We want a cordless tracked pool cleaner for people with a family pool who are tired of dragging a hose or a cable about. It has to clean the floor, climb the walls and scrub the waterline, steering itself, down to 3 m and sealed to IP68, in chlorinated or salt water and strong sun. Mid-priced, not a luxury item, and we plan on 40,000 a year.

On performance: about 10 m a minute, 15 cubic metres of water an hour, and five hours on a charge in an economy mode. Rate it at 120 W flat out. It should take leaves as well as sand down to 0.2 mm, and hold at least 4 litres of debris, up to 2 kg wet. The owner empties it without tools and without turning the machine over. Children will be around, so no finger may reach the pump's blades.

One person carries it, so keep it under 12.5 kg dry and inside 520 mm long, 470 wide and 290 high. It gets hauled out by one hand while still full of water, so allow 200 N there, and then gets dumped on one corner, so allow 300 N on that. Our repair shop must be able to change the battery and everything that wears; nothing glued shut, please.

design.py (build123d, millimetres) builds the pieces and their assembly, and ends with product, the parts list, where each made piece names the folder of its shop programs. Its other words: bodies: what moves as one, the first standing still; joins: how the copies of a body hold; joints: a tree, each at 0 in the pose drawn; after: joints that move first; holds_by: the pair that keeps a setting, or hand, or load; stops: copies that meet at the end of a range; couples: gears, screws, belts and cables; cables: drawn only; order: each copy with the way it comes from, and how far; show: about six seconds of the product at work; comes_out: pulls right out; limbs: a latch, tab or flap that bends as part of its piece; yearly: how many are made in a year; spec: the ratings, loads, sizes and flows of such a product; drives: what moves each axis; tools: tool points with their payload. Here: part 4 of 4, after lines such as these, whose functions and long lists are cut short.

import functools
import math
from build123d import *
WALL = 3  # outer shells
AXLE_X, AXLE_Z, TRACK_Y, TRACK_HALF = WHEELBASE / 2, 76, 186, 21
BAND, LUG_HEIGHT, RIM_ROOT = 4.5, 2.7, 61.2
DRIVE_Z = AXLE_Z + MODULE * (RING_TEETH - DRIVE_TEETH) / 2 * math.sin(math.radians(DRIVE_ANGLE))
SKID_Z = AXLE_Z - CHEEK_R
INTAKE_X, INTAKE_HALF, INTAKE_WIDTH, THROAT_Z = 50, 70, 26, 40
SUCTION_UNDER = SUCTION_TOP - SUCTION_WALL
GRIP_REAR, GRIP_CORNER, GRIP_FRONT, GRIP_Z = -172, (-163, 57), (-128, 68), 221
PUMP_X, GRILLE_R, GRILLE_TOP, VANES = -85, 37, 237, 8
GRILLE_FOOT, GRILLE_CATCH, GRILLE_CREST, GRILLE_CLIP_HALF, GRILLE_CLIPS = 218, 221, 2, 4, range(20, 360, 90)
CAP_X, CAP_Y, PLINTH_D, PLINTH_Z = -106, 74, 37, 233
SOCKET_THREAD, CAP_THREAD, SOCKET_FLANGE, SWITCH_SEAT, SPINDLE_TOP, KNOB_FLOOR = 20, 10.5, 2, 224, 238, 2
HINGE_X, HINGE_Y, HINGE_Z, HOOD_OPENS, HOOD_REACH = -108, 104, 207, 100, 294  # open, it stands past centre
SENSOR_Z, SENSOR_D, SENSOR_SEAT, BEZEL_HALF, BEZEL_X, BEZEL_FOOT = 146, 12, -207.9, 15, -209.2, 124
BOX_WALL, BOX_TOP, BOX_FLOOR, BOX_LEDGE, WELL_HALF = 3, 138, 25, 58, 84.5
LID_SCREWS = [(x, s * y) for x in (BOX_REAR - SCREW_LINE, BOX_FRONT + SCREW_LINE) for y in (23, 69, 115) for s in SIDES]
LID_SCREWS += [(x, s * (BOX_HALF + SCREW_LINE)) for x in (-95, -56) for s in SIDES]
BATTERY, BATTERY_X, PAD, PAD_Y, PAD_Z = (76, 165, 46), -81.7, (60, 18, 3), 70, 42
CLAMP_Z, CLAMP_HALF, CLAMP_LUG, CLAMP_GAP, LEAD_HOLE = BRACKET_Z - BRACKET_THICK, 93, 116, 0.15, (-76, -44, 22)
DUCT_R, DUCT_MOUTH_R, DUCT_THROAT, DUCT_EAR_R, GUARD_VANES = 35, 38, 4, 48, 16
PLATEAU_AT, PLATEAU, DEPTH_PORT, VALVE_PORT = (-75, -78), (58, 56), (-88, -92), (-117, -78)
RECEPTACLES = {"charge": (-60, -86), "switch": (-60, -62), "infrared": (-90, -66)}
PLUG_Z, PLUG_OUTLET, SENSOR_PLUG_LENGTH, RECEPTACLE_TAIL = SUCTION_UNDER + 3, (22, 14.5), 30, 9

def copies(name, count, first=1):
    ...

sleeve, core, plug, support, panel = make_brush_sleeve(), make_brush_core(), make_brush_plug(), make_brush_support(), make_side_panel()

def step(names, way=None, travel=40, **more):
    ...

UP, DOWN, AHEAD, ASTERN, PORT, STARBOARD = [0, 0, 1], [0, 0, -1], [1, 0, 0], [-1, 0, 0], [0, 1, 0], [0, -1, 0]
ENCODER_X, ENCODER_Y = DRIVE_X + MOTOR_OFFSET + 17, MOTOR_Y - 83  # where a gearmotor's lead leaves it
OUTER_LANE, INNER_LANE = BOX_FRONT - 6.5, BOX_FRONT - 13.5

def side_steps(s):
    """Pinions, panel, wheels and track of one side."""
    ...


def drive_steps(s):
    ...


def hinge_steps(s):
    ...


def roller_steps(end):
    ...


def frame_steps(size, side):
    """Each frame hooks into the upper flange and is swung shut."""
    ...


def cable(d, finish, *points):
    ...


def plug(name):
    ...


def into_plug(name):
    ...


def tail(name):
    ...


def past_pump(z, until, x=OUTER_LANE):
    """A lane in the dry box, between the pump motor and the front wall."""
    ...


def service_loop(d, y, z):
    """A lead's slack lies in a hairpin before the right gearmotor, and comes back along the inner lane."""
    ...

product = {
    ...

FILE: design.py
    # Rails. Battery: 25.5 V (21 to 29.4), fused at 10 A; it is charged at 4 A from the socket through an ideal diode (a 10 milliohm
    # MOSFET, 0.16 W), which leaves the socket's pins dead; the pack's own protection board ends the charge when it is full, too hot or too cold.
    # Motor rail: the battery behind a MOSFET that the rotary switch turns on, 5 A (9.2 A with all drives at their limits); switching off cuts all three drives.
    # Logic rail: 3.3 V, 0.6 A, from a step-down converter, for the ESP32, the inertial sensor, the encoders and the sensors.
    # Each gearmotor (0.7 A, limited to 1.4 A at peak torque): one DRV8871, and a six-core lead that also brings back its Hall encoder.
    # Pump (3.2 A, limited to 6.4 A at peak torque): a three-phase gate driver with dead time, six MOSFETs, a shunt and a three-core lead;
    # its Hall sensors have a five-core lead.
    # Socket, switch and infrared sensor lie in the water; each lead ends in a plug on the dry box's lid, and a second lead goes on to the board.
    # Battery and gearmotors have service loops, and are plugged in with the lid held 180 above the box; socket and switch likewise,
    # with the upper body held 120 above its place.
    "cables": [
        cable(5, "red rubber", ((LEAD_HOLE[0] - 3, LEAD_HOLE[1], BOX_FLOOR + BATTERY[2]), UP), ((-81, -61, 87), [-0.1, -1, 0]), *service_loop(5, -96, 85),
              *past_pump(81, 68, INNER_LANE), plug("battery")),
        cable(4, "black rubber", ((CAP_X, -CAP_Y, PLINTH_Z - 24), DOWN), ((-91, -81, 192), [1, -0.4, 0]), ((-62, -86, 191), AHEAD), ((-44, -68, 190), PORT),
              ((-62, -50, 188), ASTERN), ((-104, -50, 184), ASTERN), ((-122, -68, 179), STARBOARD), ((-104, -86, 175.5), AHEAD), into_plug("charge")),
        cable(4, "black rubber", ((CAP_X, CAP_Y, SWITCH_SEAT - WALL - 18), DOWN), ((-84, 82, 177), [1, 0.3, 0]), ((-58, 85, 174), AHEAD),
              ((-37, 64, 174), STARBOARD), ((-37, 0, 176), STARBOARD), into_plug("switch")),
        cable(4, "black rubber", ((SENSOR_SEAT + 26, 0, SENSOR_Z), AHEAD), ((-149, 0, 164), [1, 0, 0.6]), ((-134, -17, 169), STARBOARD),
              ((-122, -40, 184), [0.5, -0.5, 1]), ((-103, -56, 208), [1, -0.8, 0]), ((*RECEPTACLES["infrared"], PLUG_Z + SENSOR_PLUG_LENGTH), DOWN)),
        cable(4, "black rubber", tail("charge"), ((-46.5, -80, 108), [0, 0.3, -1]), *past_pump(84, 54), plug("charge")),
        cable(4, "black rubber", tail("switch"), ((-55, -55, 130), [0.5, 0.7, -1]), *past_pump(106, 35), plug("switch")),
        cable(4, "black rubber", tail("infrared"), ((-75, -65, 126), [1, 0.1, -0.4]), ((-48, -48, 110), [0.3, 1, -0.9]), *past_pump(100, 38), plug("infrared")),
        cable(3, "grey rubber", ((*DEPTH_PORT, SUCTION_UNDER - 11), DOWN), ((-72, -80, 120), [1, 0.7, -0.4]), ((-47, -58, 106), [0.2, 1, -0.9]),
              *past_pump(93, 46), plug("depth")),
        cable(4, "grey rubber", ((ENCODER_X, -ENCODER_Y, DRIVE_Z), AHEAD), ((-77, -52, DRIVE_Z), STARBOARD), *service_loop(4, -90, DRIVE_Z),
              *past_pump(DRIVE_Z, 40, INNER_LANE), plug("right motor")),
        cable(4, "grey rubber", ((ENCODER_X, ENCODER_Y, DRIVE_Z), AHEAD), ((INNER_LANE, 10, 100), STARBOARD), ((INNER_LANE, -14, 100), STARBOARD),
              *service_loop(4, -60, 103), ((INNER_LANE, -10, 106), PORT), ((-56, 28, 105), [-0.4, 1, 0]), plug("left motor")),
        cable(5, "yellow rubber", ((-80, 26.5, 86), PORT), ((-79, 76, 86), PORT), plug("pump")),
        cable(3, "blue rubber", ((-73, 24.2, 86), PORT), ((-70, 58, 86), PORT), plug("hall")),
    ],
    "spec": {"size": [460, 420, None], "grams": 11000, "volts": 25.5, "watts": 120, "ip": 68, "run_hours": 5,
             "flows": [{"of": "water", "bar": 0.05, "in": [INTAKE_X, 0, SKID_Z + 2], "out": [PUMP_X, 0.8 * DUCT_R, GRILLE_FOOT],
                        "open": {"intake flap": 60}, "bore": 3}],
             "loads": [{"on": "Top shell-1", "newtons": 200, "way": UP, "at": [GRIP_REAR - 16, 0, 236]},  # lifted full of water
                       {"on": "Wheel-1", "newtons": 300, "way": UP, "at": [-AXLE_X, -TRACK_Y, AXLE_Z - RIM_ROOT]},  # set down hard on one wheel
                       {"in": "Dry box-1", "bar": 0.3}]},  # 3 m of water, which presses from outside
    "order": [
        step("Chassis-1"), step(["Flap-2", "Skirt-1", "Skirt-2"], DOWN, 20), step("Flap strip-2", DOWN, 20), step(copies("Flap screw", 4, 5), DOWN, 20),
        step(copies("Ballast", 2), UP, 130), step(copies("Ballast screw", 4), UP, 130),
        {"group": "lid", "steps": [step("Box lid-1"), step("Lip seal-5", UP), step("Lip seal-6", UP), step("Heat plate-1", DOWN),
                                   step(["Pump motor-1", "Pump rotor-1"], DOWN, 70), step(copies("Pump screw", 4), DOWN, 70),
                                   step([*copies("Receptacle", 3), "Depth sensor-1", "Relief valve-1"], UP),
                                   step([*copies("Receptacle nut", 3), "Depth sensor nut-1", "Relief valve nut-1"], DOWN),
                                   step("Main board-1", DOWN), step(copies("Board screw", 4), DOWN)]},
        {"group": "pack", "steps": [step("Battery-1"), step(copies("Battery pad", 2), UP, 10),
                                    *[step(f"Battery pad-{n}", way, 10) for n, way in enumerate((AHEAD, PORT, ASTERN, STARBOARD), 3)]]},
        {"group": "motor unit", "steps": [step("Dry box-1"), *[step(f"Lip seal-{n}", [0, -1 if n < 3 else 1, 0]) for n in range(1, 5)],
                                          step("@pack", UP, 130), step("Battery clamp-1", UP, 90),
                                          *drive_steps(-1), *drive_steps(1), step("Box seal-1", UP, 10), step("@lid", UP, 80),
                                          step(copies("Lid screw", len(LID_SCREWS)), UP)]},
        # the drive bushings line the box up before its screws are tightened
        step("@motor unit", UP, 160), step("Drive bushing-1", STARBOARD), step("Drive bushing-2", PORT), step(copies("Box screw", 4), DOWN),
        {"group": "nose", "steps": [step("Nose panel-1"), step("Latch-1", ASTERN), step(copies("Latch screw", 2), ASTERN)]},
        step("@nose", AHEAD), step(copies("Nose screw", 4), ASTERN, 20), step(copies("Float", 2), UP, 100),
        step("Suction cover-1", UP, 80), step("Pump duct-1", UP, 60), step(copies("Duct screw", 3), UP, 70),
        {"group": "end", "steps": [step("End housing-1"), step("Infrared sensor-1", ASTERN), step("Sensor nut-1", AHEAD)]},
        step("@end", UP, 100), step(copies("Body screw", 2), DOWN, 70), step("Sensor plug-1", UP),
        step("Front fender-1", UP, 100), step(copies("Body screw", 4, 3), DOWN, 150),
        {"group": "filter", "steps": [step("Basket-1"), step("Flap-1", UP, 160), step("Flap strip-1", UP, 160), step(copies("Flap screw", 4), UP, 160),
                                      *frame_steps("Long", 0), *frame_steps("Short", 1), step("Basket lid-1", UP, 30)]},
        step("@filter", UP, 200),
        {"group": "upper body", "steps": [step("Top shell-1"), step("Charging socket-1", UP), step("Socket nut-1", DOWN),
                                          step(["Switch-1", "Switch spindle-1"], DOWN), step("Switch nut-1", UP), step("Switch knob-1", UP),
                                          step("Knob screw-1", UP), *hinge_steps(-1), *hinge_steps(1),
                                          step("Hood-1", UP, 80), step(copies("Arm screw", 4), DOWN),
                                          step(["Hood pad-1", *copies("Hood float", 2)], DOWN, 70), step("Rear fender-1", DOWN, 80),
                                          step(copies("Shell screw", 4), DOWN)]},
        step(copies("Plug", 2), UP),  # they hang on the service loops of socket and switch, under the upper body as it is held above
        step("@upper body", UP, 150), step(copies("Body screw", 6, 7), DOWN, 110),
        # the rear roller then covers the eight rear body screws: for service it drops out, with its pinions off, by its support's screw
        *roller_steps(-1), *roller_steps(1), *side_steps(-1), *side_steps(1),
        step("Impeller-1", UP, 80), step("Impeller screw-1", UP, 70), step("Outlet grille-1", UP, 30),
        step(copies("Grille screw", 2), UP, 20), step("Cap washer-1", UP, 20),
        step("Charging cap-1", UP, 20),
    ],
    "show": [
        {"move": {"switch": 90}, "seconds": 0.5},
        {"move": {"right track": 270, "left track": 270, "pump": 3600, "intake flap": 50}, "seconds": 2, "steady": True},
        {"move": {"right track": 400, "left track": 140, "pump": 5400}, "seconds": 1, "steady": True},
        {"move": {"switch": 0, "intake flap": 0, "latch": 5}, "seconds": 0.5},
        {"move": {"hood": HOOD_OPENS}, "seconds": 1},
        {"move": {"basket": 190, "latch": 0}, "seconds": 1},
    ],
}
